# 5-inch FPV racing quadcopter with display stand

**Who and why**
- A national sports agency buys by tender for public training clubs. It needs identical, ready-built first-person-view racing craft.
- Later tenders may go to other suppliers, so common spares must fit.
- Between sessions each craft is shown on its own stand, nose down as it flies.
- Volume: 1,000 sets a year.

**Flight**
- 18 N of thrust from each rotor at full throttle, at 30,000 rpm.
- Six-cell pack, 22.2 V, 220 g; action camera up to 150 g.
- Full throttle comes in bursts of a second or two.
- Craft without pack: 420 g at most.
- With propellers turning, it fits a 320 mm square.
- The pilot's camera sets by hand from level to 40° up, and holds.

**Use and repair**
- Outdoors in dry weather, with dust and grass.
- Crashes are routine. A damaged motor support must be changed at the field with hand tools, leaving the electronics in place.
- Motor rotors balanced to ISO 21940, grade G6.3.

**Must fit**
- Pack plug: XT60.
- Motors: four M3 screws on a 16 mm circle.
- Propellers: 5-inch class, 5 mm shaft with M5 thread.
- Boards: M3 on a 30.5 mm square.
- Pilot's camera: 20 mm wide, M2 side threads. Video transmitter: M2 on a 20 mm square.

**Stand**
- Foot within 100 by 80 mm.
- Upright on a 10° slope with the craft bare or carrying its pack, and on 7.5° with the action camera as well.

**Cost**
- A middle-priced product; cost matters, but so do repairs.

**Maker**
- A small electromechanical firm with machining, sheet work, routing, polymer printing, short-run moulding and electronics assembly. Its suppliers cover castings, rubber, springs, windings, heat treatment and plating.

---

### Nine times its weight in thrust

At the brief's limits the craft takes off at 0.42 + 0.22 + 0.15 = 0.79 kg, or 7.7 N. Four rotors give 4 × 18 = 72 N, over nine times that. Full thrust at an arm's end is therefore the flight load that sizes the frame. Crashes are worse and cannot be bounded, so the part that breaks must be easy to change.

### Where the blades may pass

The rotors stand at the corners of a true square. The propeller is 129.4 mm across its tips. The main standoffs sit 39.6 mm from the centre on the same diagonals, and their corners reach at most 42.5 mm.

With 225 mm between opposite motors, the tips come to 112.5 − 64.7 = 47.8 mm from the centre and clear the standoffs by 5.3 mm and the top plate's lobes, which reach 45 mm, by 2.8 mm. A 210 mm diagonal would bring them to 40.3 mm, into the standoffs. The 320 mm square would allow about 269 mm, but the arm's free length would grow from 54.5 to 77 mm and it would bend 2.8 times as far. At 225 mm the craft covers 159.1 + 129.4 = 289 mm.

### Arms that a club can change

A one-piece X needs a blank about 190 mm square, and one broken limb scraps it and brings the boards out. Four separate arms lie between a 3 mm bottom plate and a 2 mm clamp plate instead, each with three M3 screws. The innermost screw also carries the boards. The arm's root is forked around it, so the arm slides out while that screw stays.

The plates are routed from phenolic laminate, which needs no tooling at 4,000 arms a year. It insulates and lets the aerials radiate. Slot corners are relieved for the cutter. An arm is 5 mm thick and 11.5 mm wide, or 13 mm where it is clamped. Across its outer screw hole, ignoring help from the clamping, full thrust gives 18 × 60.5 / (9.8 × 5² / 6) = 27 MPa. With a modulus near 9 GPa the tip rises about 0.9 mm.

Carbon-epoxy would be several times stiffer and stronger. I choose the plainer sheet for parts that clubs will use up, and pay for it in crash strength and vibration.

### 0.22 N m without gears

A bought stator, 22 mm across and 7 mm high, is wound for 1,950 rpm per volt. At 30,000 rpm it needs 15.4 V of back-EMF, which leaves 6.8 V of the pack to drive current. Its constant is 60 / (2π × 1,950) = 0.0049 N m/A, so 46 A gives about 0.22 N m, the propeller's estimated demand. A geared motor would add teeth and mass for a speed that direct drive already reaches.

The base and bell are turned from 7075 aluminium, and the shaft from 420 stainless steel, hardened and ground. Two 684 bearings sit against a step in the base. Propeller thrust pulls the shaft upward. An M2.5 screw, a washer and an O-ring carry that pull to the lower bearing, which bears on the step.

### Keeping a 0.2 mm air gap open

Fourteen 1 mm magnets leave a 0.2 mm gap to the stator. A comb in the bell sets their spacing and height. A mild steel ring with a 1.27 mm wall returns the flux. For a gap field of 1.1 T it carries 1.1 × 1.84 × 8 / (1.27 × 7.5) = 1.7 T.

With every seat at its limit the magnets may stand 0.17 mm nearer, leaving 0.03 mm. Bearing play, heat and bending must fit in that, which is still to be worked out. The seats therefore need fine tolerances, and this is the least forgiving fit in the craft.

### Three blades at 203 m/s

Two blades of the same section would give roughly two thirds of the lift, about 12 N, so there are three. The outer half of each blade has about 100 mm of pitch. At full speed a blade of about 1.0 g, centred near 30 mm, pulls with 0.0010 × 3,142² × 0.030 = 296 N, so a 1.5 mm blend joins it to the hub. The root's stress, with thrust bending it as well, must be worked out before release. Both hands are moulded in polycarbonate. Yearly sets and crash spares justify two moulds. The trailing edge is 0.8 mm thick so that it fills, at some cost in drag.

### Heat, current and no fuse

One board drives all four motors, and the flight controller floats above it on silicone grommets. Four single controllers on the arms would be easier to replace, but would put mass at the tips and in the way of crashes. The 30 mm stack screws end 3 mm below the top plate.

The drive board loses an estimated 17 W at 23 A a motor. It depends on the rotors' wash and must not run at that current in still air. Four motors at their peak can draw 184 A through a plug rated for 60 A, so that is allowed only for a second or two. The flight controller is therefore set to cut the pack's current back to 60 A after two seconds, and the drive board to throttle itself back at 100 °C. Both run open firmware that has these settings; that they act is to be tested before the first flight. There is no fuse or switch; unplugging isolates the pack.

### Leads and aerials at the tail

Two 12 AWG leads run between the tail standoffs and turn up behind the top plate at a 14 mm bend radius. A nylon mount printed from powder slides over those standoffs. A tie on its shelf keeps a pull on the plug from the solder pads, and a rim keeps the leads off the plate's cut edge. The same mount holds the video antenna and the receiver's dipole, both outside the frame.

Motor leads lie on the arms under cloth tape. The pilot's camera has slack cable behind it for tilting. It turns on M2 screws between two side plates. A second pair of screws runs in arc slots, whose ends stop it at 0° and 45°, and clamping all four holds the setting.

### A small foot under a nose-down craft

The stand is one nylon powder print, which needs no tool or supports. Its foot is about 80 by 63 mm. The craft rests 25° nose down on four pads, and two horns catch its front edge against sliding. The open lattice keeps the stand light, and the foot widens behind the blunt toe.

### Building and repairing

Motors and board sets are built first. Arms, clamp plate and standoffs go onto the bottom plate, followed by motors, transmitter, tail mount, boards, camera cage, top plate and battery strap. Propellers come last.

Without the strap nothing would hold the pack. It is 20 mm wide and 1.5 mm thick, and runs under the top plate's waist in the 2.2 mm above the camera's lead. Its 250 mm go round a pack of about 40 by 50 mm with some 50 mm to lap. On display it is closed round the battery pad, with the spare length folded on top.

To change an arm, cut its tape and take off the motor, which stays on its leads. Remove the two outer arm screws, loosen the stack screw and pull the arm outward.

### Check against the brief

- **Thrust and speed:** to be tested; the motor's torque matches the estimated demand with little to spare. How far the rotor lifts against its O-ring, and how hot the plug gets in full-throttle bursts, are also to be tested.
- **Payload:** not yet met, and still to be tested. Thrust is over nine times the take-off weight if each rotor gives its 18 N, and a strap goes round the pack, whose hold in a crash is to be tested, but the action camera has no mount of its own. Each craft must be supplied with one on the top plate's front screws. It has to be worked out where a 150 g camera stands clear of the pack, the propellers and the pilot's view, and how the mount holds it in a crash. The mount's mass comes out of the 12 g in hand, and the stand's slopes must be worked out again.
- **Mass:** estimated at 382 + 6 + 20 = 408 g without pack, against 420 g; to be weighed. The strap is the 6 g, and the wires and the parts on the boards are the 20 g.
- **Size:** met, 289 mm.
- **Camera:** range met, 0 to 45° against 0 to 40°, set by hand after easing four screws with a hex key; holding in a crash is to be tested. At both ends of the tilt an edge of its hood stands 1 to 3 mm ahead of the side plates. If a crash damages it there, the plates must reach further forward.
- **Repair:** met; three frame screws and four motor screws are involved, and the boards stay.
- **Dust and grass:** to be tested; the motors are open and only the bearings are shielded.
- **Balance:** met for each bell alone, as it is measured. G6.3 allows 6.3 / 3,142 × 18 g = 0.036 g mm. Each bell is corrected to 0.03 g mm or less. Its 3.99 mm journal can then sit 0.005 mm off centre in a 4 mm bearing, adding 0.005 × 18 = 0.09 g mm, so that fit must be tightened.
- **Interfaces:** met: XT60; M3 on 16 mm for motors and 30.5 mm for boards; 5 mm propeller shaft with M5; 20 mm and M2 for the camera; M2 on 20 mm for the transmitter. A replacement camera without a second pair of M2 threads 6.5 mm behind the first loses its stops and most of its grip, but still holds in flight. Its two screws, clamped at an estimated 200 N each with a friction of 0.15 at 1.5 mm under their heads, resist 2 × 200 × 0.15 × 1.5 = 90 N mm. At 100 times its weight a 9 g camera, balanced within about 3 mm of its pivot, turns with 0.009 × 981 × 3 = 26 N mm. The crash test must include one pair.
- **Stand:** foot met, about 80 by 63 mm against 100 by 80. Slopes of 10° and 7.5° are to be tested; by estimate it stands on both, with under 1° to spare, of which the strap takes less than 0.1°, but that leaves out the action camera's mount. If it tips, the foot must grow.
- **Cost:** not costed; parts, moulds and labour must be priced before the tender.

The main weak spot is the arm. I estimate that it breaks near 80 N at the motor and rings near 100 Hz, which the rotors cross at 6,000 rpm. The craft is not released for flight until arms pass crash and vibration tests. Arms that fail must be made thicker or of carbon-epoxy.

### Nothing yet holds the action camera

The model that follows still lacks the mount, which holds up release for flight.

design.py (build123d, millimetres) builds the pieces and their assembly, and ends with product, the parts list, where each made piece names the folder of its shop programs. Its other words: bodies: what moves as one, the first standing still; joins: how the copies of a body hold; joints: a tree, each at 0 in the pose drawn; holds_by: the pair that keeps a setting, or hand, or load; stops: copies that meet at the end of a range; cables: drawn only; order: each copy with the way it comes from, and how far; show: about six seconds of the product at work; in_place: wound, tied or threaded where it sits; yearly: how many are made in a year; spec: the ratings, loads, sizes and flows of such a product; drives: what moves each axis; tools: tool points with their payload; balances: it walks, flies, swims or balances; tolerances: datums, sizes and fits that matter, by piece. Part 1 of 2:

FILE: design.py
"""5-inch FPV racing quadcopter on its display stand.

The craft's sizes are in its own frame: z = 0 under the bottom plate, the nose toward -y.
"""
import math

from build123d import *


# ---- layout
WHEELBASE = 225
MOTOR_R = WHEELBASE / 2
ARM_ANGLES = (225, 315, 45, 135)  # front right, front left, rear left, rear right
BLADE_ANGLES = (90, 63, 92, 62)
THRUST = 18  # newtons a rotor at full throttle
NOSE_DOWN = 25  # the craft's pitch on its stand
CRAFT_AT = (0, 5, 110)

# ---- plates
BOTTOM_T, ARM_T, CLAMP_T, TOP_T, SIDE_T = 3, 5, 2, 2, 2.5
MAIN_STANDOFF, BAY_W, STANDOFF_AF, STANDOFF_THREAD = 23, 20, 5, 7
ARM_TOP = BOTTOM_T + ARM_T
CLAMP_TOP = ARM_TOP + CLAMP_T
TOP_Z = CLAMP_TOP + MAIN_STANDOFF
DECK_Z = TOP_Z + TOP_T
TAIL_STANDOFF = TOP_Z - BOTTOM_T
M3_CLEAR, M2_CLEAR = 3.2, 2.2
STACK = 30.5  # 30.5 x 30.5 M3 board pattern
POSTS = 56  # square of the main standoffs
STACK_R, POST_R, OUTER_R = STACK / math.sqrt(2), POSTS / math.sqrt(2), 52  # the three screws along each arm
TAIL_SPAN, TAIL_Y = 15, 70
TAIL_POSTS = [(-TAIL_SPAN / 2, TAIL_Y), (TAIL_SPAN / 2, TAIL_Y)]
LOBE_R, LOBE_HALF, CLAMP_HALF, WAIST = 58, 7.5, 6.5, 21
SLOT_X = (BAY_W + SIDE_T) / 2
TAB, TAB_PLAY = 6, 0.25
RELIEF_R = 0.85  # the slots' corners are relieved for the cutter
TOP_TAB_Y, HOOK_Y = -27, -37
FOOT_TABS_Y = (-30, -53)
CROSS_AT = (-48, 37.5)  # y, z of the cross standoff
PIVOT = (-47, 18)  # y, z of the camera's axis
NUT_SHANK, NUT_FLANGE_D, NUT_FLANGE_T = 4.5, 6, 1.5  # press nuts

# Outlines are corners (x, y, radius); those of symmetric plates give the half at +x.
BOTTOM_NOSE = [(0, -55.5, 5), (7, -62, 4), (17, -60.5, 6), (29.5, -47, 1.5), (27, -43.5, 1.5), (20.5, -48, 5), (15, -47, 2), (15, -35, 2), (23, -33.6, 4)]
BOTTOM_TAIL = [(14.5, 25.1, 5), (14.5, 65, 8), (12, 77, 4), (0, 75, 10)]
BOTTOM_VENT = (11, 14)  # under the video transmitter
CLAMP_END = 21  # front and rear edge between the arms
TOP_EDGE = [(0, -33, 7), (7.5, -40, 3), (16.5, -40, 4), (23, -33, 6), (30.5, -34, 4), (34.5, -27, 4), (25, -18, 12), (20.5, -8, 12), (20.5, 12, 12), (25, 19, 8),
            (34.5, 25.5, 4), (31, 33, 4), (19, 36, 6), (14.5, 45, 10), (15.5, 54, 10), (11.5, 67, 8), (12, 75, 4), (4, 75, 1.5), (3, 69.5, 2.5)]
TOP_EYE = [(0, -25.5, 3), (5, -21, 3), (5.5, -15, 3), (0, -9, 3.5)]
MID_WINDOW = [(4.3, -6, 3), (10, -5.5, 4), (13, 0, 6), (12.7, 17.5, 3), (4.3, 13.5, 4)]
REAR_WINDOW = [(3.8, 24, 2.5), (10.8, 26, 3), (10.5, 40, 2.5), (4, 40, 2.5)]
TAIL_WINDOW = [(3.3, 45.5, 2), (8.8, 47, 2.5), (8, 62.5, 1.8), (3.5, 62.5, 1.8)]
PAD_T = 2
STRAP_W, STRAP_T, STRAP_HALF, STRAP_Y = 20, 1.5, 21.3, 1  # 250 long
STRAP_FOLDS, STRAP_FOLD_L, STRAP_GAP = 4, 37.7, 0.2  # its spare length while the pack is off
PAD_EDGE = [(0, -9, 3.5), (9, -20, 3), (19.5, -9.5, 5), (19.8, 8, 20), (21.5, 20, 15), (17.5, 36, 10), (10.5, 45, 1.5), (10.8, 26, 3), (3.8, 24, 2.5), (4, 41, 15), (0, 53, 1.8)]
SIDE_FRONT = [(-60, BOTTOM_T, 1), (-62, 13, 15), (-57, 31, 20), (-52, 43, 5), (-45, 42, 5), (-40.5, DECK_Z, 3)]
SIDE_BACK = -23
SIDE_WINDOW = [(-35, 9, 2), (-28, 9, 2), (-28, 27, 2), (-39, 27, 2), (-35, 19, 6)]

# ---- arms
ARM_HALF, MOTOR_PAD, ARM_TIP = 5.75, 10.5, 16.5
ROOT_HALF, ROOT_R, ROOT_GAP = 6.5, 4.5, 0.2
MOTOR_PCD, MOTOR_RELIEF = 16, 6.5  # 16 mm M3 motor pattern
TIP_WINDOW, TIP_WINDOW_AT = (7, 3), 11.5
WRAP_FROM, WRAP_RISE, WRAP_TO, WRAP_T = 59, 68, 93, 0.4
WRAP_LAP, LAP_T = (69, 76), 0.25  # where the tape's second turn lies on its first
PHASE_D = 1.7  # 20 AWG silicone wire

# ---- motor 2207, z from its mounting face
BASE_D, BASE_T, SCALLOP_R, SCALLOP_AT = 22, 3.5, 4.5, 11.5
SHOULDER_D, TUBE_D, TUBE_TOP, STEP_D = 12, 10.6, 14, 7.8
BEARING_BORE, BEARING_D, BEARING_W, INNER_RING_D, BALLS, BALL_D = 4, 9, 4, 5.6, 7, 1.5  # 684
BEARING_SEAT = BEARING_D - 0.008  # M7
BALL_PATH = (BEARING_BORE + BEARING_D) / 4
BEARINGS_Z = (1.5, TUBE_TOP - BEARING_W)
STATOR_D, STATOR_H, STATOR_Z, YOKE_D, TOOTH_W, SLOTS, COIL_END = 22, 7, 6, 13.2, 2, 12, 1.7
AIR_GAP, MAGNET_T, MAGNET_H, MAGNET_ARC, MAGNET_EDGE, POLES = 0.2, 1, 8, 19, 0.2, 14
BOND_GAP, PRESS, LEAD_IN = 0.03, 0.03, 0.3
MAGNET_R = STATOR_D / 2 + AIR_GAP + MAGNET_T
RING_ID = 2 * MAGNET_R + BOND_GAP
BELL_D, BELL_BORE, BELL_Z, RING_H, CEILING_Z = 28.6, 27, 5.5, 7.5, 15.2
COMB_Z, MAGNET_TOP = BELL_Z + RING_H, STATOR_Z + MAGNET_H  # the magnets' ends stand in a comb above the flux ring, which sets their pitch and height
COMB_R, NOTCH_R, NOTCH_PLAY, NOTCH_CORNER = 11.4, 13.4, 0.04, 1.05
PUTTY_H, PUTTY_DABS, BALANCE_GRADE = 4, 2, 6.3
BELL_CROWN = [(BELL_D / 2, 15.6), (13.3, 16.6), (6, 18)]  # radius, z
SEAT_D, SEAT_Z, HUB_BORE = 11, 18.5, 5.2
SPOKES, SPOKE_W, WINDOW_FROM, WINDOW_TO, WINDOW_CORNER, WINDOW_Z = 9, 1.3, 6, 11.8, 1.1, 14.9
JOURNAL_D, SHAFT_Z, LAND_D, LAND_H, COLLAR_D = 3.99, 0.75, 5.4, 0.4, 6.4
STUD_D, STUD_L, STUD_THREAD, HOLLOW_D, HOLLOW_L = 5, 13.5, 8.5, 2.5, 8  # M5 propeller shaft
SHAFT_TOP = SEAT_Z + STUD_L
KEEPER_D, KEEPER_THREAD, WASHER_D, WASHER_T, ORING_CORD = 2.5, 5.5, 6, 0.5, 1

# ---- propeller 5.1 x 4 x 3
HUB_D, HUB_H, PROP_BORE, BLADES, DRAFT = 13.2, 7, 5.05, 3, 1
BLEND_R, HUB_OVER = 1.5, 2  # the blend at each blade's root, which runs out over both faces of the hub
POCKET_R, POCKET_W, POCKET_DEPTH, POCKET_ARC = 4.55, 1.3, 4.5, 70
CAMBER, TRAILING_EDGE = 0.045, 0.8  # share of the chord; a land as thin as the mould fills
BLADE = [  # radius; leading edge y, z; trailing edge y, z; thickness
    (4.5, 3.0, 5.3, -3.4, 1.6, 2.4), (8, 4.2, 5.8, -5.4, 0.9, 2.3), (14, 5.5, 6.3, -8.4, -0.4, 2.0), (22, 6.0, 6.4, -8.8, -0.8, 1.7),
    (32, 5.8, 6.3, -7.4, 0.4, 1.45), (42, 5.2, 5.8, -6.3, 1.4, 1.3), (52, 3.8, 4.8, -5.6, 1.9, 1.15), (59, 2.0, 4.1, -5.4, 2.1, 1.05),
    (62.5, 0.2, 3.6, -5.2, 2.2, 1), (64.5, -2.2, 3.0, -5.0, 2.3, 0.9)]
PROP_NUT_H, PROP_NUT_FLANGE, PROP_NUT_AF = 5.8, 10, 8

# ---- boards and electrics
BOARD_T, BOARD_HOLE, BOARD_CORNER = 1.6, 4, 3
ESC_SIZE, FC_SIZE = (42, 44), (37, 37)
GROMMET_D, GROMMET_FLANGE = 6, 2.5
GROMMET_H = 2 * GROMMET_FLANGE + BOARD_T
STACK_Z = CLAMP_TOP + NUT_FLANGE_T
ESC_Z = STACK_Z + GROMMET_FLANGE
FC_Z = ESC_Z + GROMMET_H
PHASE_PAD_X, PHASE_PITCH = 19.1, 3.9
BATTERY_PAD, CAP_HOLES, CAP_HOLE_D = (4.5, 18.7), [(11.2, 20.4), (13.8, 20.4)], 0.9  # the capacitor's holes: plus, minus
SOCKET_L, SOCKET_H, PLUG_OUT, SIGNAL_D = 4.25, 2.9, 1.5, 0.8  # JST SH, 1 mm pitch
ESC_SOCKET, FC_SOCKET = (0, -21.5), (0, -18)  # middle of each socket's mouth
VIDEO_SOCKET, RADIO_SOCKET = (5, 18), (-6, 18)
CAP_D, CAP_L, CAP_Y, CAP_PITCH, CAP_ROLL, CAP_LEG_D = 12.5, 20, 28, 5, 20, 0.6
VTX_W, VTX_H, VTX_Y, VTX_HOLES, VTX_FOOT = 28, 11, 51, 20, 1.5  # 20 x 20 M2 pattern
RX_SIZE, RX_Y = (18, 11, 3.5), -29
THIN_COAX = 1.1
CABLE_BEND, COAX_X, COAX_Z = 3.2, 7.5, 30  # bend radius in diameters; the camera's lead over the stack

# ---- camera, x across and the lens toward -y from its pivot
CAMERA_TILT, CAMERA_MOST, LOCK_R = 25, 45, 6.5  # a second screw runs in an arc behind the pivot
CAMERA_H, CAMERA_FRONT, CAMERA_BACK, CAMERA_THREAD, HOOD, WINDOW = 19, 12, 10, 4.5, (19.4, 22.6, 7), (16.6, 19.8, 6)

# ---- battery lead
LEAD_D, PLUG_AT, PLUG_LEAN = 4.4, (-7.5, 76, 94), (0, -19)
XT60_W, XT60_T, XT60_L, XT60_PITCH, XT60_PIN, SHROUD_L, LEAD_END = 16, 8, 16, 7.2, 3.5, 9.5, 3  # XT60 male
LEAD_X, LEAD_Z, LEAD_BEND_R = 2.3, 24.5, 14  # side by side between the tail standoffs
LEAD_CLIMB, LEAD_RISE_Y = (26, 50), 80  # they climb over the capacitor, and turn up behind the top plate
RED_WAY, BLACK_WAY = [(1.2, 78.5, 58)], [(-3.6, 78.5, 58)]
TIE_W, TIE_T, TIE_Y, TIE_HEAD = 2.5, 1, 62.5, (3.6, 4.7, 5)  # holds both leads on the mount's shelf

# ---- antennas
ANTENNA_AT, ANTENNA_SLOPE = (0, 73, 13.5), 25  # the straight video antenna, from the lips of its socket
STALK_D, STALK_L, ANTENNA_D, ANTENNA_L, CAP_SEAM = 3.2, 45, 15.5, 18, 2.5
FERRULE_D, FERRULE_L, BOOT_D, BOOT_FROM = 3.9, 2.5, 4, 2.5  # the socket's lips lie between ferrule and boot
AERIAL_AT, AERIAL_L, AERIAL_D = (0, 81.5, 0.6), 40, 1.4
AERIAL_HUB, AERIAL_NECK = (4, 9.4), (2.6, 16)  # diameter, length

# ---- tail mount, in the craft's frame
MOUNT_D, MOUNT_BORE, PRINT_PLAY, CHEEK_X, CHEEK_T, YOKE_T = 8.4, 6, 0.2, 4.9, 1.6, 2
CHEEK = [(TAIL_Y, BOTTOM_T, 0), (77, BOTTOM_T, 0), (77, -1.8, 1), (84.3, -1.8, 0.3), (84.3, 4, 3), (87.5, 16.5, 1), (84.5, 23, 1), (75.5, 24, 4), (74.2, TOP_Z, 0), (TAIL_Y, TOP_Z, 0)]
CHEEK_WINDOW = [(76.5, 6, 1.5), (82, 6, 1.5), (83, 13.5, 1.5), (76.5, 11, 1.5)]
SOCKET_D, SOCKET_DEEP, LIP_BORE, LIP_L, JAW_L, JAW_SLIT = 6.2, 14, 3.3, 1.2, 7.5, 2.2
CLIP_GAP, CLIP_SLIT = 2, (3.3, 0.8)
SHELF_TOP, SHELF_T, SHELF_W, SHELF_LUG = LEAD_Z - LEAD_D / 2, 2, 7, (10.5, 2)
GUARD_T, GUARD_HALF, GUARD_PROUD = 1.2, 6.5, 0.4

# ---- stand, on the floor
STRUT_T, STRUT_ROUND = 4, 1.6
TOE, FOOT_CORNER, SIDE_LEAN, FORK_FOOT, FORK_LEAN = (6.5, -34.5), (38, 9), 10.5, -31, 12
HEEL, BACK_LEAN, SILL_H = (13, 23.5), 4.5, 5.5  # the foot bows out under the back post
NODE_AT, BRACE_LEAN = 29, 22
STEM = [(-3, 10, 6.3), (3, 8.4, 5.6), (10, 5.6, 4.6), (18, 4.1, 3.9), (26, 3.7, 3.5), (32, 3.8, 2.8), (35, 2.6, 1.2)]  # height, half width, half depth
STAND_SIDE = [(-3, -5, 2), (55.5, -5, 2), (55.5, 5, 8), (35.5, 55, 30), (37.5, 124, 2), (32.5, 124, 2), (28.5, 46, 30), (24.5, 6, 9), (2.6, 6, 6), (-1.4, 24, 1), (-4.6, 24, 1)]
STAND_SIDE_WINDOW = [(28.8, 6, 5), (50.8, 6, 4.5), (33.4, 49, 1.5)]
STAND_BACK = [(15.5, -5, 2), (15.5, 5, 4), (4.5, 36, 40), (4, 124, 2)]
STAND_FORK = [(2.2, 18, 2), (2.8, 29, 25), (20.5, 66, 40), (28.5, 82.5, 2)]
STAND_FORK_WINDOW = [(0, 33, 2), (19.8, 75.5, 3)]
STAND_BRACE = [(2.2, -2, 2), (6.5, 22, 40), (6.5, 45, 60), (13, 100, 2)]
STAND_BRACE_WINDOW = [(0, 14, 1), (8.6, 95, 2)]
SADDLE = [  # across; middle, half height and half depth of its oval section
    (0, 80, 4.2, 4), (10, 80, 4.5, 4.2), (16, 80, 5.6, 4.4), (20.5, 82, 8.5, 4.5), (24, 87, 11.5, 4.2), (27, 88.5, 11, 3.3), (29, 88, 8, 1.8), (29.6, 87, 4.5, 0.7)]
CRADLE = [(23, -60, 3), (23, -48, 8), (14, 2, 10), (13, 18, 5)]  # in the craft's frame
CRADLE_WINDOW = [(18.5, -54, 3), (11.5, -19, 3)]
CRADLE_DROP, RESTS = 2.5, [(-12, -57), (12, -57), (-9, 9), (9, 9)]

LOW = (Align.CENTER, Align.CENTER, Align.MIN)
HIGH = (Align.CENTER, Align.CENTER, Align.MAX)


def polar(r, angle, across=0):
    """The point r along a direction and `across` to its left."""
    c, s = math.cos(math.radians(angle)), math.sin(math.radians(angle))
    return r * c - across * s, r * s + across * c


def outline(corners):
    """A face from corners (x, y, radius), each rounded by a tangent arc."""
    points, ends, edges = [Vector(x, y) for x, y, _ in corners], [], []
    for k, (_, _, radius) in enumerate(corners):
        p = points[k]
        back, on = (points[k - 1] - p).normalized(), (points[(k + 1) % len(points)] - p).normalized()
        half = math.acos(back.dot(on)) / 2
        run = radius / math.tan(half)
        ends.append((p + back * run, p + (back + on).normalized() * (radius / math.sin(half) - radius), p + on * run))
    for k, (first, middle, last) in enumerate(ends):
        edges.append(Edge.make_line(ends[k - 1][2], first))
        if corners[k][2]:
            edges.append(Edge.make_three_point_arc(first, middle, last))
    face = Face(Wire(edges))
    return face if face.normal_at().Z > 0 else -face


def flipped(corners):
    return [(-x, y, r) for x, y, r in reversed(corners)]


def symmetric(half):
    return outline(half + [c for c in flipped(half) if c[0]])


def lobe(angle, half, corner):
    """The two corners of a plate's lobe along an arm."""
    return [(*polar(LOBE_R, angle, side * half), corner) for side in (-1, 1)]


def on_arms(r):
    return [polar(r, angle) for angle in ARM_ANGLES]


def tab_slots(rows):
    """Slots for the side plates' tabs, their corners relieved for the cutter."""
    w, length = SIDE_T + TAB_PLAY, TAB + TAB_PLAY
    with BuildSketch(mode=Mode.PRIVATE) as slots:
        with Locations(*[(side * SLOT_X, y) for side in (-1, 1) for y in rows]):
            Rectangle(w, length)
            with GridLocations(w - 1.2 * RELIEF_R, length - 1.2 * RELIEF_R, 2, 2):
                Circle(RELIEF_R)
    return slots.sketch


def bottom_edge():
    return symmetric(BOTTOM_NOSE + lobe(-45, LOBE_HALF, 4) + [(WAIST, LOBE_HALF * math.sqrt(2) - WAIST, 10), (WAIST, WAIST - LOBE_HALF * math.sqrt(2), 10)]
                     + lobe(45, LOBE_HALF, 4) + BOTTOM_TAIL)


# ---------------------------------------------------------------- frame
def make_bottom_plate():
    with BuildPart() as plate:
        with BuildSketch():
            add(bottom_edge())
            with Locations(*on_arms(STACK_R), *on_arms(POST_R), *on_arms(OUTER_R), *TAIL_POSTS):
                Circle(M3_CLEAR / 2, mode=Mode.SUBTRACT)
            with Locations((0, VTX_Y)):
                RectangleRounded(*BOTTOM_VENT, 3, mode=Mode.SUBTRACT)
                with GridLocations(VTX_HOLES, VTX_HOLES, 2, 2):
                    Circle(M2_CLEAR / 2, mode=Mode.SUBTRACT)
        extrude(amount=BOTTOM_T)
        extrude(tab_slots(FOOT_TABS_Y), amount=BOTTOM_T, mode=Mode.SUBTRACT)
    return plate.part


def make_arm():
    """Along x from the craft's centre, where the four mitred roots meet. Its forked root slides off the stack screw, so the boards stay in place."""
    half = [(ROOT_R, M3_CLEAR / 2, 0.6), (ROOT_R, ROOT_R - ROOT_GAP, 1), (ROOT_HALF + ROOT_GAP, ROOT_HALF, 1), (OUTER_R + 2, ROOT_HALF, 8), (WRAP_FROM - 1, ARM_HALF, 8),
            (MOTOR_R - 17, ARM_HALF, 8), (MOTOR_R - 8, MOTOR_PAD, 5), (MOTOR_R + 6.5, MOTOR_PAD, 8), (MOTOR_R + ARM_TIP, 5.5, 5)]
    with BuildPart() as arm:
        with BuildSketch():
            add(outline([(STACK_R, M3_CLEAR / 2, 0), *half, *[(x, -y, r) for x, y, r in reversed(half)], (STACK_R, -M3_CLEAR / 2, 0)]))
            with Locations((STACK_R, 0), (POST_R, 0), (OUTER_R, 0)):
                Circle(M3_CLEAR / 2, mode=Mode.SUBTRACT)
            with Locations((MOTOR_R, 0)):
                Circle(MOTOR_RELIEF / 2, mode=Mode.SUBTRACT)
                with PolarLocations(MOTOR_PCD / 2, 4, 45):
                    Circle(M3_CLEAR / 2, mode=Mode.SUBTRACT)
            with Locations((MOTOR_R + TIP_WINDOW_AT, 0)):
                SlotOverall(*TIP_WINDOW, rotation=90, mode=Mode.SUBTRACT)
        extrude(amount=ARM_T)
    return arm.part


def make_clamp_plate():
    inset = CLAMP_END - CLAMP_HALF * math.sqrt(2)
    with BuildPart() as plate:
        with BuildSketch():
            add(symmetric([(inset, -CLAMP_END, 6), *lobe(-45, CLAMP_HALF, 5.5), (CLAMP_END, -inset, 6), (CLAMP_END, inset, 6), *lobe(45, CLAMP_HALF, 5.5), (inset, CLAMP_END, 6)]))
            with Locations(*on_arms(POST_R)):
                Circle(M3_CLEAR / 2, mode=Mode.SUBTRACT)
            with Locations(*on_arms(STACK_R), *on_arms(OUTER_R)):
                Circle(NUT_SHANK / 2, mode=Mode.SUBTRACT)
        extrude(amount=CLAMP_T)
    return plate.part


def make_top_plate():
    with BuildPart() as plate:
        with BuildSketch():
            add(symmetric(TOP_EDGE))
            add(symmetric(TOP_EYE), mode=Mode.SUBTRACT)
            for window in (MID_WINDOW, REAR_WINDOW, TAIL_WINDOW):
                add([outline(window), outline(flipped(window))], mode=Mode.SUBTRACT)
            with Locations(*on_arms(POST_R), *TAIL_POSTS):
                Circle(M3_CLEAR / 2, mode=Mode.SUBTRACT)
        extrude(amount=TOP_T)
        extrude(tab_slots([TOP_TAB_Y, HOOK_Y - TAB / 2]), amount=TOP_T, mode=Mode.SUBTRACT)  # the front pair open into the edge
    return plate.part


def make_side_plate():
    """Flat: its x and y are the craft's y and z."""
    top = [(HOOK_Y, DECK_Z, 0), (HOOK_Y, TOP_Z, 0), (TOP_TAB_Y - TAB / 2, TOP_Z, 0), (TOP_TAB_Y - TAB / 2, DECK_Z - 0.2, 0.4), (TOP_TAB_Y + TAB / 2, DECK_Z - 0.2, 0.4), (TOP_TAB_Y + TAB / 2, TOP_Z, 0)]
    back = [(SIDE_BACK + 1, TOP_Z, 0.4), (SIDE_BACK, TOP_Z - 6, 5), (SIDE_BACK, BOTTOM_T, 1)]
    feet = [c for y in FOOT_TABS_Y for c in ((y + TAB / 2, BOTTOM_T, 0), (y + TAB / 2, 0.3, 0.4), (y - TAB / 2, 0.3, 0.4), (y - TAB / 2, BOTTOM_T, 0))]
    inset = 0.6 * RELIEF_R
    roots = [(y + side * (TAB / 2 + inset), BOTTOM_T - inset) for y in FOOT_TABS_Y for side in (-1, 1)]
    roots += [(x, TOP_Z + inset) for x in (HOOK_Y + inset, TOP_TAB_Y - TAB / 2 - inset, TOP_TAB_Y + TAB / 2 + inset)]
    with BuildPart() as plate:
        with BuildSketch():
            add(outline(SIDE_FRONT + top + back + feet))
            add(outline(SIDE_WINDOW), mode=Mode.SUBTRACT)
            with Locations(*roots):
                Circle(RELIEF_R, mode=Mode.SUBTRACT)
            with Locations(CROSS_AT):
                Circle(M3_CLEAR / 2, mode=Mode.SUBTRACT)
            with Locations(PIVOT):
                Circle(M2_CLEAR / 2, mode=Mode.SUBTRACT)
                SlotArc(Edge.make_circle(LOCK_R, start_angle=1 - CAMERA_MOST, end_angle=-1), M2_CLEAR, mode=Mode.SUBTRACT)
        extrude(amount=SIDE_T)
    return plate.part


def standoff(length):
    """As sold: hexagon, tapped M3 from both ends."""
    with BuildPart() as post:
        Cylinder(0.59 * STANDOFF_AF, length, align=LOW)
        chamfer(post.edges().filter_by(GeomType.CIRCLE), 0.08 * STANDOFF_AF)
        with BuildSketch():
            RegularPolygon(STANDOFF_AF / 2, 6, major_radius=False)
            Circle(2.5 / 2, mode=Mode.SUBTRACT)
        extrude(amount=length, mode=Mode.INTERSECT)
        with Locations((0, 0, 0), (0, 0, length - STANDOFF_THREAD)):
            Cylinder(3 / 2, STANDOFF_THREAD, align=LOW, mode=Mode.SUBTRACT)
    return post.part


def make_main_standoff():
    return standoff(MAIN_STANDOFF)


def make_tail_standoff():
    return standoff(TAIL_STANDOFF)


def make_cross_standoff():
    return standoff(BAY_W)


def make_battery_pad():
    with BuildPart() as pad:
        with BuildSketch():
            add(symmetric(PAD_EDGE))
            add([outline(MID_WINDOW), outline(flipped(MID_WINDOW))], mode=Mode.SUBTRACT)
        extrude(amount=PAD_T)
    return pad.part


def make_battery_strap():
    """In the craft's frame: closed round the pad and the top plate, its spare length folded on top. In flight it goes round the pack."""
    pad_top = DECK_Z + PAD_T
    with BuildPart() as strap:
        with BuildSketch(Plane.XZ.offset(-STRAP_Y)):
            add(symmetric([(STRAP_HALF + STRAP_T, TOP_Z - STRAP_T, STRAP_T), (STRAP_HALF + STRAP_T, pad_top + STRAP_T, STRAP_T)]))
            add(symmetric([(STRAP_HALF, TOP_Z, 0), (STRAP_HALF, pad_top, 0)]), mode=Mode.SUBTRACT)
            with Locations((0, pad_top + STRAP_T)):
                Rectangle(STRAP_FOLD_L, STRAP_FOLDS * STRAP_T, align=(Align.CENTER, Align.MIN))
            for k in range(STRAP_FOLDS):  # the folds hang together at alternate ends
                with Locations(((-1) ** k * STRAP_T, pad_top + (k + 1) * STRAP_T)):
                    Rectangle(STRAP_FOLD_L, STRAP_GAP, mode=Mode.SUBTRACT)
        extrude(amount=STRAP_W / 2, both=True)
    return strap.part


ANTENNA = Location(ANTENNA_AT, (ANTENNA_SLOPE - 90, 0, 0))


def lead_guard():
    """A rounded wall along the top plate's notch and the corners beside it."""
    with BuildPart(mode=Mode.PRIVATE) as guard:
        with BuildSketch(Plane.XY.offset(TOP_Z - YOKE_T)):
            add(offset(symmetric(TOP_EDGE), PRINT_PLAY + GUARD_T, mode=Mode.PRIVATE))
            add(offset(symmetric(TOP_EDGE), PRINT_PLAY, mode=Mode.PRIVATE), mode=Mode.SUBTRACT)
            with Locations((0, TAIL_Y)):
                Rectangle(2 * GUARD_HALF, TAIL_SPAN, mode=Mode.INTERSECT)
        extrude(amount=YOKE_T + TOP_T + GUARD_PROUD)
        fillet(guard.edges().group_by(Axis.Z)[-1], GUARD_T / 3)
    return guard.part


def make_antenna_mount():
    """Slides over both tail standoffs and is shut in by the plates. It holds both antennas, and leads the battery leads out round the top plate's edge."""
    bore, lug_y = BOOT_D + PRINT_PLAY, TIE_Y - TIE_W / 2 - PRINT_PLAY
    with BuildPart() as mount:
        with BuildSketch(Plane.YZ.offset(CHEEK_X)):
            add(outline(CHEEK))
            add(outline(CHEEK_WINDOW), mode=Mode.SUBTRACT)
            with Locations(AERIAL_AT[1:]):  # the dipole's clip, open astern
                Circle((AERIAL_NECK[0] + PRINT_PLAY / 2) / 2, mode=Mode.SUBTRACT)
                Rectangle(*CLIP_SLIT, align=(Align.MAX, Align.CENTER), mode=Mode.SUBTRACT)
                Polygon((0, -CLIP_GAP / 2), (1.6, -CLIP_GAP / 2), (3.2, -AERIAL_NECK[0] / 2 - PRINT_PLAY), (3.2, AERIAL_NECK[0] / 2 + PRINT_PLAY), (1.6, CLIP_GAP / 2), (0, CLIP_GAP / 2),
                        align=None, mode=Mode.SUBTRACT)
        extrude(amount=CHEEK_T)
        mirror(about=Plane.YZ)
        with BuildSketch(Plane.XY.offset(BOTTOM_T)):  # sleeves
            with Locations(*TAIL_POSTS):
                Circle(MOUNT_D / 2)
        extrude(amount=SHELF_TOP - BOTTOM_T)
        with BuildSketch(Plane.XY.offset(SHELF_TOP)):  # the leads' shelf, with lugs that keep the tie on
            with Locations((0, TAIL_Y)):
                Rectangle(TAIL_SPAN, MOUNT_D - 2)
            with Locations((0, lug_y)):
                Rectangle(SHELF_W, TAIL_Y - lug_y, align=(Align.CENTER, Align.MIN))
                RectangleRounded(*SHELF_LUG, 0.6, align=(Align.CENTER, Align.MAX))
        extrude(amount=-SHELF_T)
        with BuildSketch(Plane.XY.offset(TOP_Z)):  # yoke
            with Locations((0, TAIL_Y)):
                SlotCenterToCenter(TAIL_SPAN, MOUNT_D)
        extrude(amount=-YOKE_T)
        add(lead_guard())
        with Locations(ANTENNA):  # the video antenna's socket, whose two jaws spring over the ferrule
            Cylinder(SOCKET_D / 2, SOCKET_DEEP, align=LOW)
            with Locations((0, 0, SOCKET_DEEP)):
                Box(2 * CHEEK_X + CHEEK_T, SOCKET_D + 0.4, SOCKET_DEEP - JAW_L - 0.5, align=HIGH)
            add(turned([(0, 0), (LIP_BORE / 2, 0), (LIP_BORE / 2, LIP_L), (bore / 2, BOOT_FROM), (bore / 2, SOCKET_DEEP - 0.5), (bore / 2 + 0.5, SOCKET_DEEP), (0, SOCKET_DEEP)]), mode=Mode.SUBTRACT)
            Box(SOCKET_D + 0.2, JAW_SLIT, JAW_L, align=LOW, mode=Mode.SUBTRACT)
        with Locations(*[(x, y, BOTTOM_T) for x, y in TAIL_POSTS]):
            Cylinder(MOUNT_BORE / 2, TAIL_STANDOFF, align=LOW, mode=Mode.SUBTRACT)
    return mount.part


def make_arm_wrap():
    """Cloth tape round an arm and its three leads, which rise toward the clamp plate."""
    rise, flat = 2.8 * PHASE_D, 1.15 * PHASE_D

    def tube(grow, stations=((WRAP_FROM, rise), (WRAP_RISE, flat), (WRAP_TO, flat))):
        with BuildPart(mode=Mode.PRIVATE) as body:
            for r, roof in stations:
                with BuildSketch(Plane.YZ.offset(r)):
                    add(symmetric([(ARM_HALF + grow, -grow, grow), (ARM_HALF + grow, ARM_T + grow / 2, 2 * grow), (1.8 * PHASE_D + grow / 2, ARM_T + roof + grow, 1 + grow)]))
            loft(ruled=True)
        return body.part
    with BuildPart() as wrap:
        add(tube(WRAP_T))
        add(tube(WRAP_T + LAP_T, [(r, flat) for r in WRAP_LAP]))
        add(tube(0), mode=Mode.SUBTRACT)
    return wrap.part


# ---------------------------------------------------------------- motor
def turned(profile):
    """A solid of revolution about z from corners (radius, z)."""
    with BuildPart(mode=Mode.PRIVATE) as body:
        with BuildSketch(Plane.XZ):
            add(outline([(r, z, 0) for r, z in profile]))
        revolve(axis=Axis.Z)
    return body.part


def make_motor_base():
    seat, low_step = BEARING_SEAT / 2, BEARINGS_Z[0] + BEARING_W
    with BuildPart() as base:
        add(turned([(seat + LEAD_IN, 0), (BASE_D / 2, 0), (BASE_D / 2, BASE_T), (SHOULDER_D / 2, BASE_T), (SHOULDER_D / 2, STATOR_Z), (TUBE_D / 2, STATOR_Z),
                    (TUBE_D / 2, TUBE_TOP - LEAD_IN), (TUBE_D / 2 - LEAD_IN / 2, TUBE_TOP), (seat + LEAD_IN / 2, TUBE_TOP), (seat, TUBE_TOP - LEAD_IN), (seat, BEARINGS_Z[1]),
                    (STEP_D / 2, BEARINGS_Z[1]), (STEP_D / 2, low_step), (seat, low_step), (seat, LEAD_IN)]))
        with PolarLocations(SCALLOP_AT, 4):  # air and the leads pass between the four feet
            Cylinder(SCALLOP_R, BASE_T, align=LOW, mode=Mode.SUBTRACT)
        with PolarLocations(MOTOR_PCD / 2, 4, 45):
            Cylinder(3 / 2, BASE_T, align=LOW, mode=Mode.SUBTRACT)
    return base.part


def bell_window():
    """The opening between two spokes, about +x."""
    half = math.radians(180 / SPOKES)
    inner, outer = (r * math.tan(half) - SPOKE_W / 2 / math.cos(half) for r in (WINDOW_FROM, WINDOW_TO))
    return outline([(WINDOW_FROM, -inner, WINDOW_CORNER), (WINDOW_TO, -outer, WINDOW_CORNER), (WINDOW_TO + 0.7, 0, 8), (WINDOW_TO, outer, WINDOW_CORNER), (WINDOW_FROM, inner, WINDOW_CORNER)])


def magnet_notch():
    """The room for one magnet's end between two teeth of the comb, about +x."""
    flank = lambda r, side: (*polar(r, side * MAGNET_ARC / 2, side * NOTCH_PLAY), NOTCH_CORNER)
    return outline([flank(COMB_R - 1.5, -1), flank(NOTCH_R, -1), flank(NOTCH_R, 1), flank(COMB_R - 1.5, 1)])


def make_bell():
    with BuildPart() as bell:
        add(turned([(BELL_BORE / 2 + LEAD_IN / 2, BELL_Z), (BELL_D / 2, BELL_Z), *BELL_CROWN, (SEAT_D / 2, SEAT_Z), (HUB_BORE / 2, SEAT_Z), (HUB_BORE / 2, CEILING_Z),
                    (COMB_R, CEILING_Z), (COMB_R, COMB_Z), (BELL_BORE / 2, COMB_Z), (BELL_BORE / 2, BELL_Z + LEAD_IN)]))
        with BuildSketch(Plane.XY.offset(COMB_Z)):
            with PolarLocations(0, POLES):
                add(magnet_notch())
        extrude(amount=MAGNET_TOP - COMB_Z, mode=Mode.SUBTRACT)
        with BuildSketch(Plane.XY.offset(WINDOW_Z)):
            with PolarLocations(0, SPOKES):
                add(bell_window())
        extrude(amount=SEAT_Z - WINDOW_Z, mode=Mode.SUBTRACT)
    return bell.part


def make_flux_ring():
    """Its wall of 1.27 carries half a pole's flux at just under 1.7 T, below the steel's knee."""
    with BuildPart() as ring:
        with BuildSketch():
            Circle((BELL_BORE - BOND_GAP) / 2)
            Circle(RING_ID / 2, mode=Mode.SUBTRACT)
        extrude(amount=RING_H)
        chamfer(ring.edges().filter_by(GeomType.CIRCLE).group_by(Edge.length)[-1], LEAD_IN)
    return ring.part


def make_motor_shaft():
    """The propeller nut draws the bell's hub down on the collar; the land under it rests on the upper bearing."""
    journal, seat, stud, land_top = JOURNAL_D / 2, (HUB_BORE + PRESS) / 2, STUD_D / 2, TUBE_TOP + LAND_H
    with BuildPart() as shaft:
        add(turned([(0, SHAFT_Z), (journal - LEAD_IN, SHAFT_Z), (journal, SHAFT_Z + LEAD_IN), (journal, TUBE_TOP), (LAND_D / 2, TUBE_TOP), (LAND_D / 2, land_top),
                    (COLLAR_D / 2, land_top), (COLLAR_D / 2, CEILING_Z), (seat, CEILING_Z), (seat, SEAT_Z - 2 * LEAD_IN), (stud, SEAT_Z - LEAD_IN / 3),
                    (stud, SHAFT_TOP - 0.5), (stud - 0.5, SHAFT_TOP), (0, SHAFT_TOP)]))
        with Locations((0, 0, SHAFT_TOP)):
            Cylinder(HOLLOW_D / 2, HOLLOW_L, align=HIGH, mode=Mode.SUBTRACT)
        with Locations((0, 0, SHAFT_Z)):
            Cylinder(KEEPER_D / 2, KEEPER_THREAD, align=LOW, mode=Mode.SUBTRACT)
            Cylinder(2.05 / 2, KEEPER_THREAD + 1.5, align=LOW, mode=Mode.SUBTRACT)
    return shaft.part


def make_stator_core():
    with BuildPart() as core:
        with BuildSketch():
            Circle(STATOR_D / 2)
            Circle(STATOR_D / 2 - 0.7, mode=Mode.SUBTRACT)
            with PolarLocations(STATOR_D / 2, SLOTS, 180 / SLOTS):
                Rectangle(3, 1.3, mode=Mode.SUBTRACT)
            with PolarLocations((STATOR_D + YOKE_D) / 4 - 0.3, SLOTS):
                Rectangle((STATOR_D - YOKE_D) / 2, TOOTH_W)
            Circle(YOKE_D / 2)
            Circle((TUBE_D + BOND_GAP) / 2, mode=Mode.SUBTRACT)
        extrude(amount=STATOR_H)
    return core.part


def make_stator_winding():
    first, last = YOKE_D / 2 + 0.2, STATOR_D / 2 - 1.1
    with BuildPart() as coil:
        for r in (first, last):
            with BuildSketch(Plane.YZ.offset(r)):
                with Locations((0, STATOR_H / 2)):
                    RectangleRounded(0.49 * r, STATOR_H + 2 * COIL_END, 0.2 * r)
        loft()
        Box(STATOR_D, TOOTH_W, STATOR_H, align=LOW, mode=Mode.SUBTRACT)
    with BuildPart() as winding:
        with PolarLocations(0, SLOTS):
            add(coil.part)
        with BuildSketch(Plane.XY.offset(-0.3)):  # the wires that run from coil to coil
            Circle(first + 0.6)
            Circle(first - 0.4, mode=Mode.SUBTRACT)
        extrude(amount=-0.8)
    return winding.part


def sector(inner, outer, angle, height):
    """A piece of a ring, about +x."""
    with BuildPart(mode=Mode.PRIVATE) as body:
        with BuildSketch(Plane.XZ.rotated((0, 0, -angle / 2))):
            with Locations((inner, 0)):
                Rectangle(outer - inner, height, align=Align.MIN)
        revolve(axis=Axis.Z, revolution_arc=angle)
    return body.part


def make_magnet():
    with BuildPart() as magnet:
        add(sector(MAGNET_R - MAGNET_T, MAGNET_R, MAGNET_ARC, MAGNET_H))
        chamfer(magnet.edges().filter_by(Axis.Z).group_by(Axis.X)[-1], MAGNET_EDGE)
    return magnet.part


def make_balancing_putty():
    """Pressed in between two magnets."""
    with BuildPart() as dab:
        add(sector(COMB_R, RING_ID / 2, 360 / POLES - MAGNET_ARC - 0.5, PUTTY_H))
    return dab.part


def ring(bore, outside, height):
    with BuildPart() as part:
        Cylinder(outside / 2, height, align=LOW)
        Cylinder(bore / 2, height, align=LOW, mode=Mode.SUBTRACT)
    return part.part


def make_inner_ring():
    with BuildPart() as part:
        add(ring(BEARING_BORE, INNER_RING_D, BEARING_W))
        with Locations((0, 0, BEARING_W / 2)):
            Torus(BALL_PATH, BALL_D / 2 + 0.02, mode=Mode.SUBTRACT)
    return part.part


def make_outer_ring():
    """With its balls and both shields."""
    shield, race, outside = INNER_RING_D / 2 + 0.1, STEP_D / 2 - 0.1, BEARING_D / 2
    with BuildPart() as part:
        add(turned([(shield, 0.3), (race, 0.3), (race, 0), (outside, 0), (outside, BEARING_W), (race, BEARING_W), (race, BEARING_W - 0.3), (shield, BEARING_W - 0.3)]))
        with Locations((0, 0, BEARING_W / 2)):
            with PolarLocations(BALL_PATH, BALLS):
                Sphere(BALL_D / 2)
    return part.part


def make_shaft_washer():
    return ring(KEEPER_D + 0.2, WASHER_D, WASHER_T)


def make_o_ring():
    with BuildPart() as part:
        Torus((BEARING_BORE + ORING_CORD) / 2, ORING_CORD / 2)
    return part.part


# ---------------------------------------------------------------- propellers
def mean_line(row, hand, u):
    """The point of a blade's cambered middle line at the share u of its chord."""
    r, lead_y, lead_z, trail_y, trail_z, _ = row
    run, fall = lead_y - trail_y, lead_z - trail_z
    return Vector(r, hand * (lead_y - run * u), lead_z - fall * u + 4 * u * (1 - u) * CAMBER * (run ** 2 + fall ** 2) / run)


def aerofoil(row, hand):
    """A blade's section: the NACA four-digit thickness about the middle line, with a round nose and a thin trailing edge."""
    steps, points = [k / 7 for k in range(-7, 8)], []
    for t in steps:
        u = t * t
        half = 5 * (row[-1] - 0.3 * TRAILING_EDGE) * (0.2969 * abs(t) - 0.126 * u - 0.3516 * u ** 2 + 0.2843 * u ** 3 - 0.1036 * u ** 4) + TRAILING_EDGE / 2 * u
        points.append(mean_line(row, hand, u) + Vector(0, 0, math.copysign(half, t)))
    return Face(Wire([Edge.make_spline(points, parameters=steps), Edge.make_line(points[-1], points[0])]))


def propeller(hand):
    """hand 1 turns anticlockwise seen from above, -1 clockwise."""
    with BuildPart() as blade:
        loft([aerofoil(row, hand) for row in BLADE])
    taper = math.tan(math.radians(DRAFT))
    with BuildPart() as prop:
        with Locations((0, 0, -HUB_OVER)):
            Cone(HUB_D / 2 + taper * HUB_OVER, HUB_D / 2 - taper * (HUB_H + HUB_OVER), HUB_H + 2 * HUB_OVER, align=LOW, rotation=(0, 0, 180 / BLADES))
        with PolarLocations(0, BLADES):
            add(blade.part)
        fillet(prop.faces().filter_by(GeomType.CONE).edges().filter_by(GeomType.BSPLINE), BLEND_R)
        with BuildSketch(Plane.XY.offset(-HUB_OVER), Plane.XY.offset(HUB_H)):  # the hub's two faces
            Circle(HUB_D / 2 + BLEND_R)
        extrude(amount=HUB_OVER, mode=Mode.SUBTRACT)
        with BuildSketch():
            with PolarLocations(0, BLADES):
                SlotArc(Edge.make_circle(POCKET_R, start_angle=60 - POCKET_ARC / 2, end_angle=60 + POCKET_ARC / 2), POCKET_W)
        extrude(amount=POCKET_DEPTH, taper=DRAFT, mode=Mode.SUBTRACT)
        Cylinder(PROP_BORE / 2, HUB_H, align=LOW, mode=Mode.SUBTRACT)
    return prop.part


def make_propeller_cw():
    return propeller(-1)


def make_propeller_ccw():
    return propeller(1)


# ---------------------------------------------------------------- boards and bought electrics
def board(size, leg_holes=()):
    with BuildPart() as pcb:
        with BuildSketch():
            RectangleRounded(*size, BOARD_CORNER)
            with GridLocations(STACK, STACK, 2, 2):
                Circle(BOARD_HOLE / 2, mode=Mode.SUBTRACT)
            for hole in leg_holes:
                with Locations(hole):
                    Circle(CAP_HOLE_D / 2, mode=Mode.SUBTRACT)
        extrude(amount=BOARD_T)
    return pcb.part


def make_esc_board():
    return board(ESC_SIZE, CAP_HOLES)


def make_flight_controller_board():
    return board(FC_SIZE)


def make_grommet():
    bore, neck, rim, top = 3 / 2, BOARD_HOLE / 2, GROMMET_D / 2, GROMMET_FLANGE + BOARD_T
    with BuildPart() as grommet:
        add(turned([(bore, 0), (rim - 0.4, 0), (rim, 0.4), (rim, GROMMET_FLANGE), (neck, GROMMET_FLANGE), (neck, top), (rim, top), (rim, GROMMET_H - 0.4), (rim - 0.4, GROMMET_H), (bore, GROMMET_H)]))
    return grommet.part


def make_socket(ways):
    """JST SH, side entry; its mouth is at the origin and faces -y."""
    with BuildPart() as socket:
        Box(ways + 2, SOCKET_L, SOCKET_H, align=(Align.CENTER, Align.MIN, Align.MIN))
        with Locations((0, 0, SOCKET_H / 2)):
            Box(ways + 0.6, 3, 1.9, align=(Align.CENTER, Align.MIN, Align.CENTER), mode=Mode.SUBTRACT)
    return socket.part


def make_plug(ways):
    with BuildPart() as plug:
        with Locations((0, 0, SOCKET_H / 2)):
            Box(ways + 0.6 + PRESS, 3, 1.9 + PRESS, align=(Align.CENTER, Align.MIN, Align.CENTER))
            Box(ways + 2, PLUG_OUT, 2.4, align=(Align.CENTER, Align.MAX, Align.CENTER))
    return plug.part


def wire(corners, radius):
    """Straight runs between corners in space, joined by arcs."""
    p = [Vector(q) for q in corners]
    edges, at = [], p[0]
    for back, corner, on in zip(p, p[1:], p[2:]):
        before, after = (corner - back).normalized(), (on - corner).normalized()
        setback = radius * math.tan(math.radians(before.get_angle(after)) / 2)
        edges += [Edge.make_line(at, corner - before * setback), Edge.make_tangent_arc(corner - before * setback, before, corner + after * setback)]
        at = corner + after * setback
    return Wire([*edges, Edge.make_line(at, p[-1])])


def make_capacitor():
    """In the craft's frame: it lies across, behind the ESC, and its own legs reach up through the board."""
    middle = Vector(0, CAP_Y, BOTTOM_T + CAP_D / 2)
    with BuildPart() as can:
        with Locations(Location(middle, (0, 90, 0))):
            Cylinder(CAP_D / 2, CAP_L)
            fillet(can.edges().filter_by(GeomType.CIRCLE), 0.8)
            with Locations((0, 0, CAP_L / 2 - 2.5)):
                Torus(CAP_D / 2 + 0.4, 0.8, mode=Mode.SUBTRACT)
        for side, (x, y) in zip((-1, 1), CAP_HOLES):
            root = middle + Vector(CAP_L / 2, *polar(side * CAP_PITCH / 2, 90 + CAP_ROLL))
            with BuildSketch(Plane(root, z_dir=(1, 0, 0))):
                Circle(CAP_LEG_D / 2)
            sweep(path=wire([root, (x, root.Y, root.Z), (x, y, ESC_Z - 1.2), (x, y, ESC_Z + BOARD_T + 0.5)], 0.8))
    return can.part


def make_video_transmitter():
    with BuildPart() as unit:
        with BuildSketch(Plane.XY.offset(VTX_FOOT)):
            RectangleRounded(VTX_W, VTX_W, 3)
        extrude(amount=VTX_H - VTX_FOOT)
        with Locations((0, 0, VTX_H)):
            with GridLocations(2.6, 0, 6, 1):  # cooling grooves
                Box(1.3, VTX_W - 10, 1.2, align=HIGH, mode=Mode.SUBTRACT)
        with GridLocations(VTX_HOLES, VTX_HOLES, 2, 2):
            Cylinder(2.5, VTX_FOOT, align=LOW)
            Cylinder(2 / 2, 5, align=LOW, mode=Mode.SUBTRACT)
    return unit.part


def make_receiver():
    with BuildPart() as unit:
        Box(*RX_SIZE, align=LOW)
        fillet(unit.edges().filter_by(Axis.X), 1)
    return unit.part


def make_receiver_aerial():
    """Along z; its hub lies between the mount's cheeks and its necks in their clips."""
    with BuildPart() as aerial:
        for d, length in (AERIAL_HUB, AERIAL_NECK, (AERIAL_D, AERIAL_L)):
            Cylinder(d / 2, length)
    return aerial.part


def make_camera():
    with BuildPart() as camera:
        with BuildSketch(Plane.XZ.offset(-CAMERA_BACK)):
            RectangleRounded(BAY_W, CAMERA_H, 2)
        extrude(amount=CAMERA_BACK + CAMERA_FRONT / 2)
        chamfer(camera.edges().group_by(Axis.Y)[-1], 1.2)
        with BuildSketch(Plane.XZ.offset(CAMERA_FRONT / 3)):
            RectangleRounded(*HOOD)
        extrude(amount=CAMERA_FRONT * 2 / 3)
        chamfer(camera.edges().group_by(Axis.Y)[0], 0.6)
        with BuildSketch(Plane.XZ.offset(CAMERA_FRONT)):
            RectangleRounded(*WINDOW)
        extrude(amount=-2, mode=Mode.SUBTRACT)
        with Locations(*[(side * BAY_W / 2, y, 0) for side in (-1, 1) for y in (0, LOCK_R)]):
            Cylinder(2 / 2, 2 * CAMERA_THREAD, rotation=(0, 90, 0), mode=Mode.SUBTRACT)
    return camera.part


def make_camera_lens():
    with BuildPart() as lens:
        with BuildSketch(Plane.XZ.offset(CAMERA_FRONT - 2)):
            RectangleRounded(*WINDOW)
        extrude(amount=0.8)
        with BuildSketch():
            with BuildLine():
                rim, apex = (WINDOW[0] / 2 - 1, 1.2 - CAMERA_FRONT), (0, 0.1 - CAMERA_FRONT)
                TangentArc(apex, rim, tangent=(1, 0))
                Polyline(rim, (0, rim[1]), apex)
            make_face()
        revolve(axis=Axis.Y)
        with BuildSketch(Plane.XZ.offset(CAMERA_FRONT - 1.2)):  # the lens's retaining ring
            Circle(WINDOW[0] / 2 - 0.2)
            Circle(WINDOW[0] / 2 - 0.9, mode=Mode.SUBTRACT)
        extrude(amount=0.6)
    return lens.part


def make_antenna():
    """Along z from the lips of its socket. It is straight, so turning it in the socket does not move its head."""
    neck, boot, ferrule, rim, top = STALK_D / 2, BOOT_D / 2, FERRULE_D / 2, ANTENNA_D / 2, STALK_L + 1 + ANTENNA_L
    with BuildPart() as antenna:
        add(turned([(0, -FERRULE_L), (neck - 0.4, -FERRULE_L), (ferrule, -0.5), (ferrule, 0), (neck, 0), (neck, LIP_L), (boot, BOOT_FROM), (boot, SOCKET_DEEP + 1), (neck, SOCKET_DEEP + 2),
                    (neck, STALK_L - 3), (neck + 0.8, STALK_L - 1), (rim - 1.2, STALK_L + 1), (rim, STALK_L + 2), (rim, top), (0, top)]))
        fillet(antenna.edges().group_by(Axis.Z)[-1], 1.5)
        with Locations((0, 0, STALK_L + 1 + CAP_SEAM)):  # the seam between the cap and its base
            Torus(rim, 0.25, mode=Mode.SUBTRACT)
    return antenna.part


def xt60_section(inset=0):
    """Flat on the plus side, bevelled on the minus side."""
    w, t, bevel = XT60_W / 2 - inset, XT60_T / 2 - inset, 2.6 - inset / 2
    return outline([(w, -t, 0.6), (w, t, 0.6), (bevel - w, t, 0.6), (-w, t - bevel, 0.6), (-w, bevel - t, 0.6), (bevel - w, -t, 0.6)])


def make_xt60_housing():
    with BuildPart() as housing:
        extrude(xt60_section(), amount=XT60_L)
        with BuildSketch(Plane.XY.offset(XT60_L / 2)):
            add(xt60_section(0.8))
        extrude(amount=XT60_L / 2, mode=Mode.SUBTRACT)
        with Locations((0, -XT60_T / 2, XT60_L / 2 - 0.5), (0, XT60_T / 2, XT60_L / 2 - 0.5)):
            Box(9.5, 0.6, 11, mode=Mode.SUBTRACT)  # finger grips
        with GridLocations(XT60_PITCH, 0, 2, 1):
            Cylinder((XT60_PIN - PRESS) / 2, XT60_L, mode=Mode.SUBTRACT)
    return housing.part


def make_xt60_pin():
    with BuildPart() as pin:
        add(turned([(0, -LEAD_END), (LEAD_D / 2, -LEAD_END), (LEAD_D / 2, 0), (XT60_PIN / 2, 0), (XT60_PIN / 2, XT60_L - 1.6), (XT60_PIN / 2 - 0.6, XT60_L - 1), (0, XT60_L - 1)]))
        with Locations((0, 0, XT60_L)):
            with PolarLocations(0, 2, angular_range=180):  # slit crosswise, so that it springs
                Box(XT60_PIN + 1, 0.4, 6, align=HIGH, mode=Mode.SUBTRACT)
    return pin.part


def make_xt60_shroud():
    with BuildPart() as shroud:
        for z, inset in ((0, 0), (-SHROUD_L / 2, 0), (-SHROUD_L, 1)):
            with BuildSketch(Plane.XY.offset(z)):
                add(xt60_section(inset))
        loft(ruled=True)
        with GridLocations(XT60_PITCH, 0, 2, 1):
            Cylinder((LEAD_D - PRESS) / 2, LEAD_END, align=HIGH, mode=Mode.SUBTRACT)
            with Locations((0, 0, -LEAD_END)):
                Cylinder(LEAD_D / 2 + 0.1, SHROUD_L, align=HIGH, mode=Mode.SUBTRACT)
    return shroud.part


PLUG = Location(PLUG_AT, (*PLUG_LEAN, 0))


def make_cable_tie():
    """Drawn tight round both battery leads and the mount's shelf, so that a pull on the plug does not reach the ESC's pads."""
    half, top, under = LEAD_X + LEAD_D / 2, LEAD_Z + LEAD_D / 2 - 0.1, SHELF_TOP - SHELF_T  # it dents their jackets
    bundle = symmetric([(SHELF_W / 2 + 0.3, under, 0.3), (half, LEAD_Z - 1, 3), (half, top, LEAD_D / 2)])
    with BuildPart() as tie:
        with BuildSketch(Plane.XZ.offset(-TIE_Y)):
            add(offset(bundle, TIE_T, mode=Mode.PRIVATE))
            add(bundle, mode=Mode.SUBTRACT)
        extrude(amount=TIE_W / 2, both=True)
        with Locations((-half - TIE_T / 2, TIE_Y, LEAD_Z)):
            Box(*TIE_HEAD, align=(Align.MAX, Align.CENTER, Align.CENTER))  # its ratchet head
    return tie.part

def lead_path(side, way):
    """From its pad on the ESC, through the mount and up behind the top plate, to its pin in the plug."""
    x, z, turned_up = side * BATTERY_PAD[0], ESC_Z + BOARD_T + LEAD_D / 2 + 0.1, (side * LEAD_X, LEAD_RISE_Y, LEAD_Z + LEAD_BEND_R + 1)
    mouth, end = ((PLUG * Pos(side * XT60_PITCH / 2, 0, -depth)).position for depth in (SHROUD_L + 1, LEAD_END))
    with BuildLine(mode=Mode.PRIVATE) as path:
        add(wire([(x, BATTERY_PAD[1] + 2, z), (x, LEAD_CLIMB[0], z), (side * LEAD_X, LEAD_CLIMB[1], LEAD_Z), (side * LEAD_X, LEAD_RISE_Y, LEAD_Z), turned_up], LEAD_BEND_R))
        Spline(turned_up, *way, mouth, tangents=((0, 0, 1), (end - mouth).normalized()))
        Line(mouth, end)
    return path.wire()


def battery_lead(side, way):
    path = lead_path(side, way)
    with BuildPart() as lead:
        with BuildSketch(Plane(path @ 0, z_dir=path % 0)):
            Circle(LEAD_D / 2)
        sweep(path=path)
        with Locations((side * BATTERY_PAD[0], BATTERY_PAD[1], ESC_Z + BOARD_T)):
            Box(2.6, 4.6, 3, align=LOW)  # the tinned end
        add(make_cable_tie(), mode=Mode.SUBTRACT)
    return lead.part


def make_red_lead():
    return battery_lead(1, RED_WAY)


def make_black_lead():
    return battery_lead(-1, BLACK_WAY)


# ---------------------------------------------------------------- fasteners
def make_cap_screw(d, length):
    """ISO 4762"""
    head, key = {2: (3.8, 1.5), 3: (5.5, 2.5)}[d]
    with BuildPart() as screw:
        add(turned([(0, -length), (0.38 * d, -length), (d / 2, 0.12 * d - length), (d / 2, 0), (head / 2, 0), (head / 2, 0.9 * d), (head / 2 - 0.08 * d, d), (0, d)]))
        with BuildSketch(Plane.XY.offset(d)):
            RegularPolygon(key / 2, 6, major_radius=False)
        extrude(amount=-0.55 * d, mode=Mode.SUBTRACT)
    return screw.part


def make_button_screw(d, length):
    """ISO 7380"""
    head, high, key = {2.5: (4.7, 1.4, 1.5), 3: (5.7, 1.65, 2)}[d]
    with BuildPart() as screw:
        with BuildSketch(Plane.XZ):
            with BuildLine():
                Polyline((0.21 * head, high), (0, high), (0, -length), (0.38 * d, -length), (d / 2, 0.12 * d - length), (d / 2, 0), (head / 2, 0), (head / 2, 0.15 * high))
                RadiusArc((0.21 * head, high), (head / 2, 0.15 * high), 0.55 * head)
            make_face()
        revolve(axis=Axis.Z)
        with BuildSketch(Plane.XY.offset(high)):
            RegularPolygon(key / 2, 6, major_radius=False)
        extrude(amount=-0.6 * high, mode=Mode.SUBTRACT)
    return screw.part


def lock_nut(d, flats, hexagon, high, flange=0):
    with BuildPart() as nut:
        with BuildSketch():
            RegularPolygon(flats / 2, 6, major_radius=False)
        extrude(amount=hexagon)
        add(turned([(0, 0), (0.475 * flats, 0), (0.475 * flats, high - 0.5), (0.475 * flats - 0.5, high), (0, high)]))
        if flange:
            add(turned([(0, 0), (flange / 2, 0), (flange / 2, 0.6), (flats / 2 - 0.2, 1.4), (0, 1.4)]))
        Cylinder(d / 2, high, align=LOW, mode=Mode.SUBTRACT)
    return nut.part


def make_stack_nut():
    return lock_nut(3, 5.5, 2.4, 4)  # ISO 10511


def make_propeller_nut():
    return lock_nut(STUD_D, PROP_NUT_AF, 4, PROP_NUT_H, PROP_NUT_FLANGE)


def make_press_nut():
    with BuildPart() as nut:
        Cylinder(NUT_FLANGE_D / 2, NUT_FLANGE_T, align=LOW)
        Cylinder(NUT_SHANK / 2 + 0.02, CLAMP_T - 0.2, align=HIGH)  # knurled
        Cylinder(3 / 2, 2 * CLAMP_T, mode=Mode.SUBTRACT)
    return nut.part


# ---------------------------------------------------------------- stand
CRAFT = Location(CRAFT_AT, (NOSE_DOWN, 0, 0))


def lattice(edge, *windows):
    """One flat side of the stand, with rounded struts."""
    with BuildPart(mode=Mode.PRIVATE) as side:
        with BuildSketch():
            add(edge)
            for window in windows:
                add(window, mode=Mode.SUBTRACT)
        extrude(amount=STRUT_T / 2, both=True)
        fillet(side.edges().filter_by(Plane.XY), STRUT_ROUND)
    return side.part


def saddle(front):
    """The front beam, which rises into two horns; the bottom plate's nose leans on them."""
    with BuildPart(mode=Mode.PRIVATE) as beam:
        for x, middle, high, deep in [(-x, *rest) for x, *rest in SADDLE[:0:-1]] + SADDLE:
            with BuildSketch(Plane(front * Pos(x, middle) * Plane.YZ.location)):
                Ellipse(high, deep)
        loft()
        extrude(bottom_edge().moved(CRAFT), amount=TOP_Z, mode=Mode.SUBTRACT)
    return beam.part


def stem(front):
    """The front post, which flares into a blunt toe."""
    with BuildPart(mode=Mode.PRIVATE) as post:
        for height, wide, deep in STEM:
            with BuildSketch(Plane(front * Pos(0, height) * Rot(-90, 0, 0))):
                Ellipse(deep, wide, rotation=90)
        loft()
    return post.part
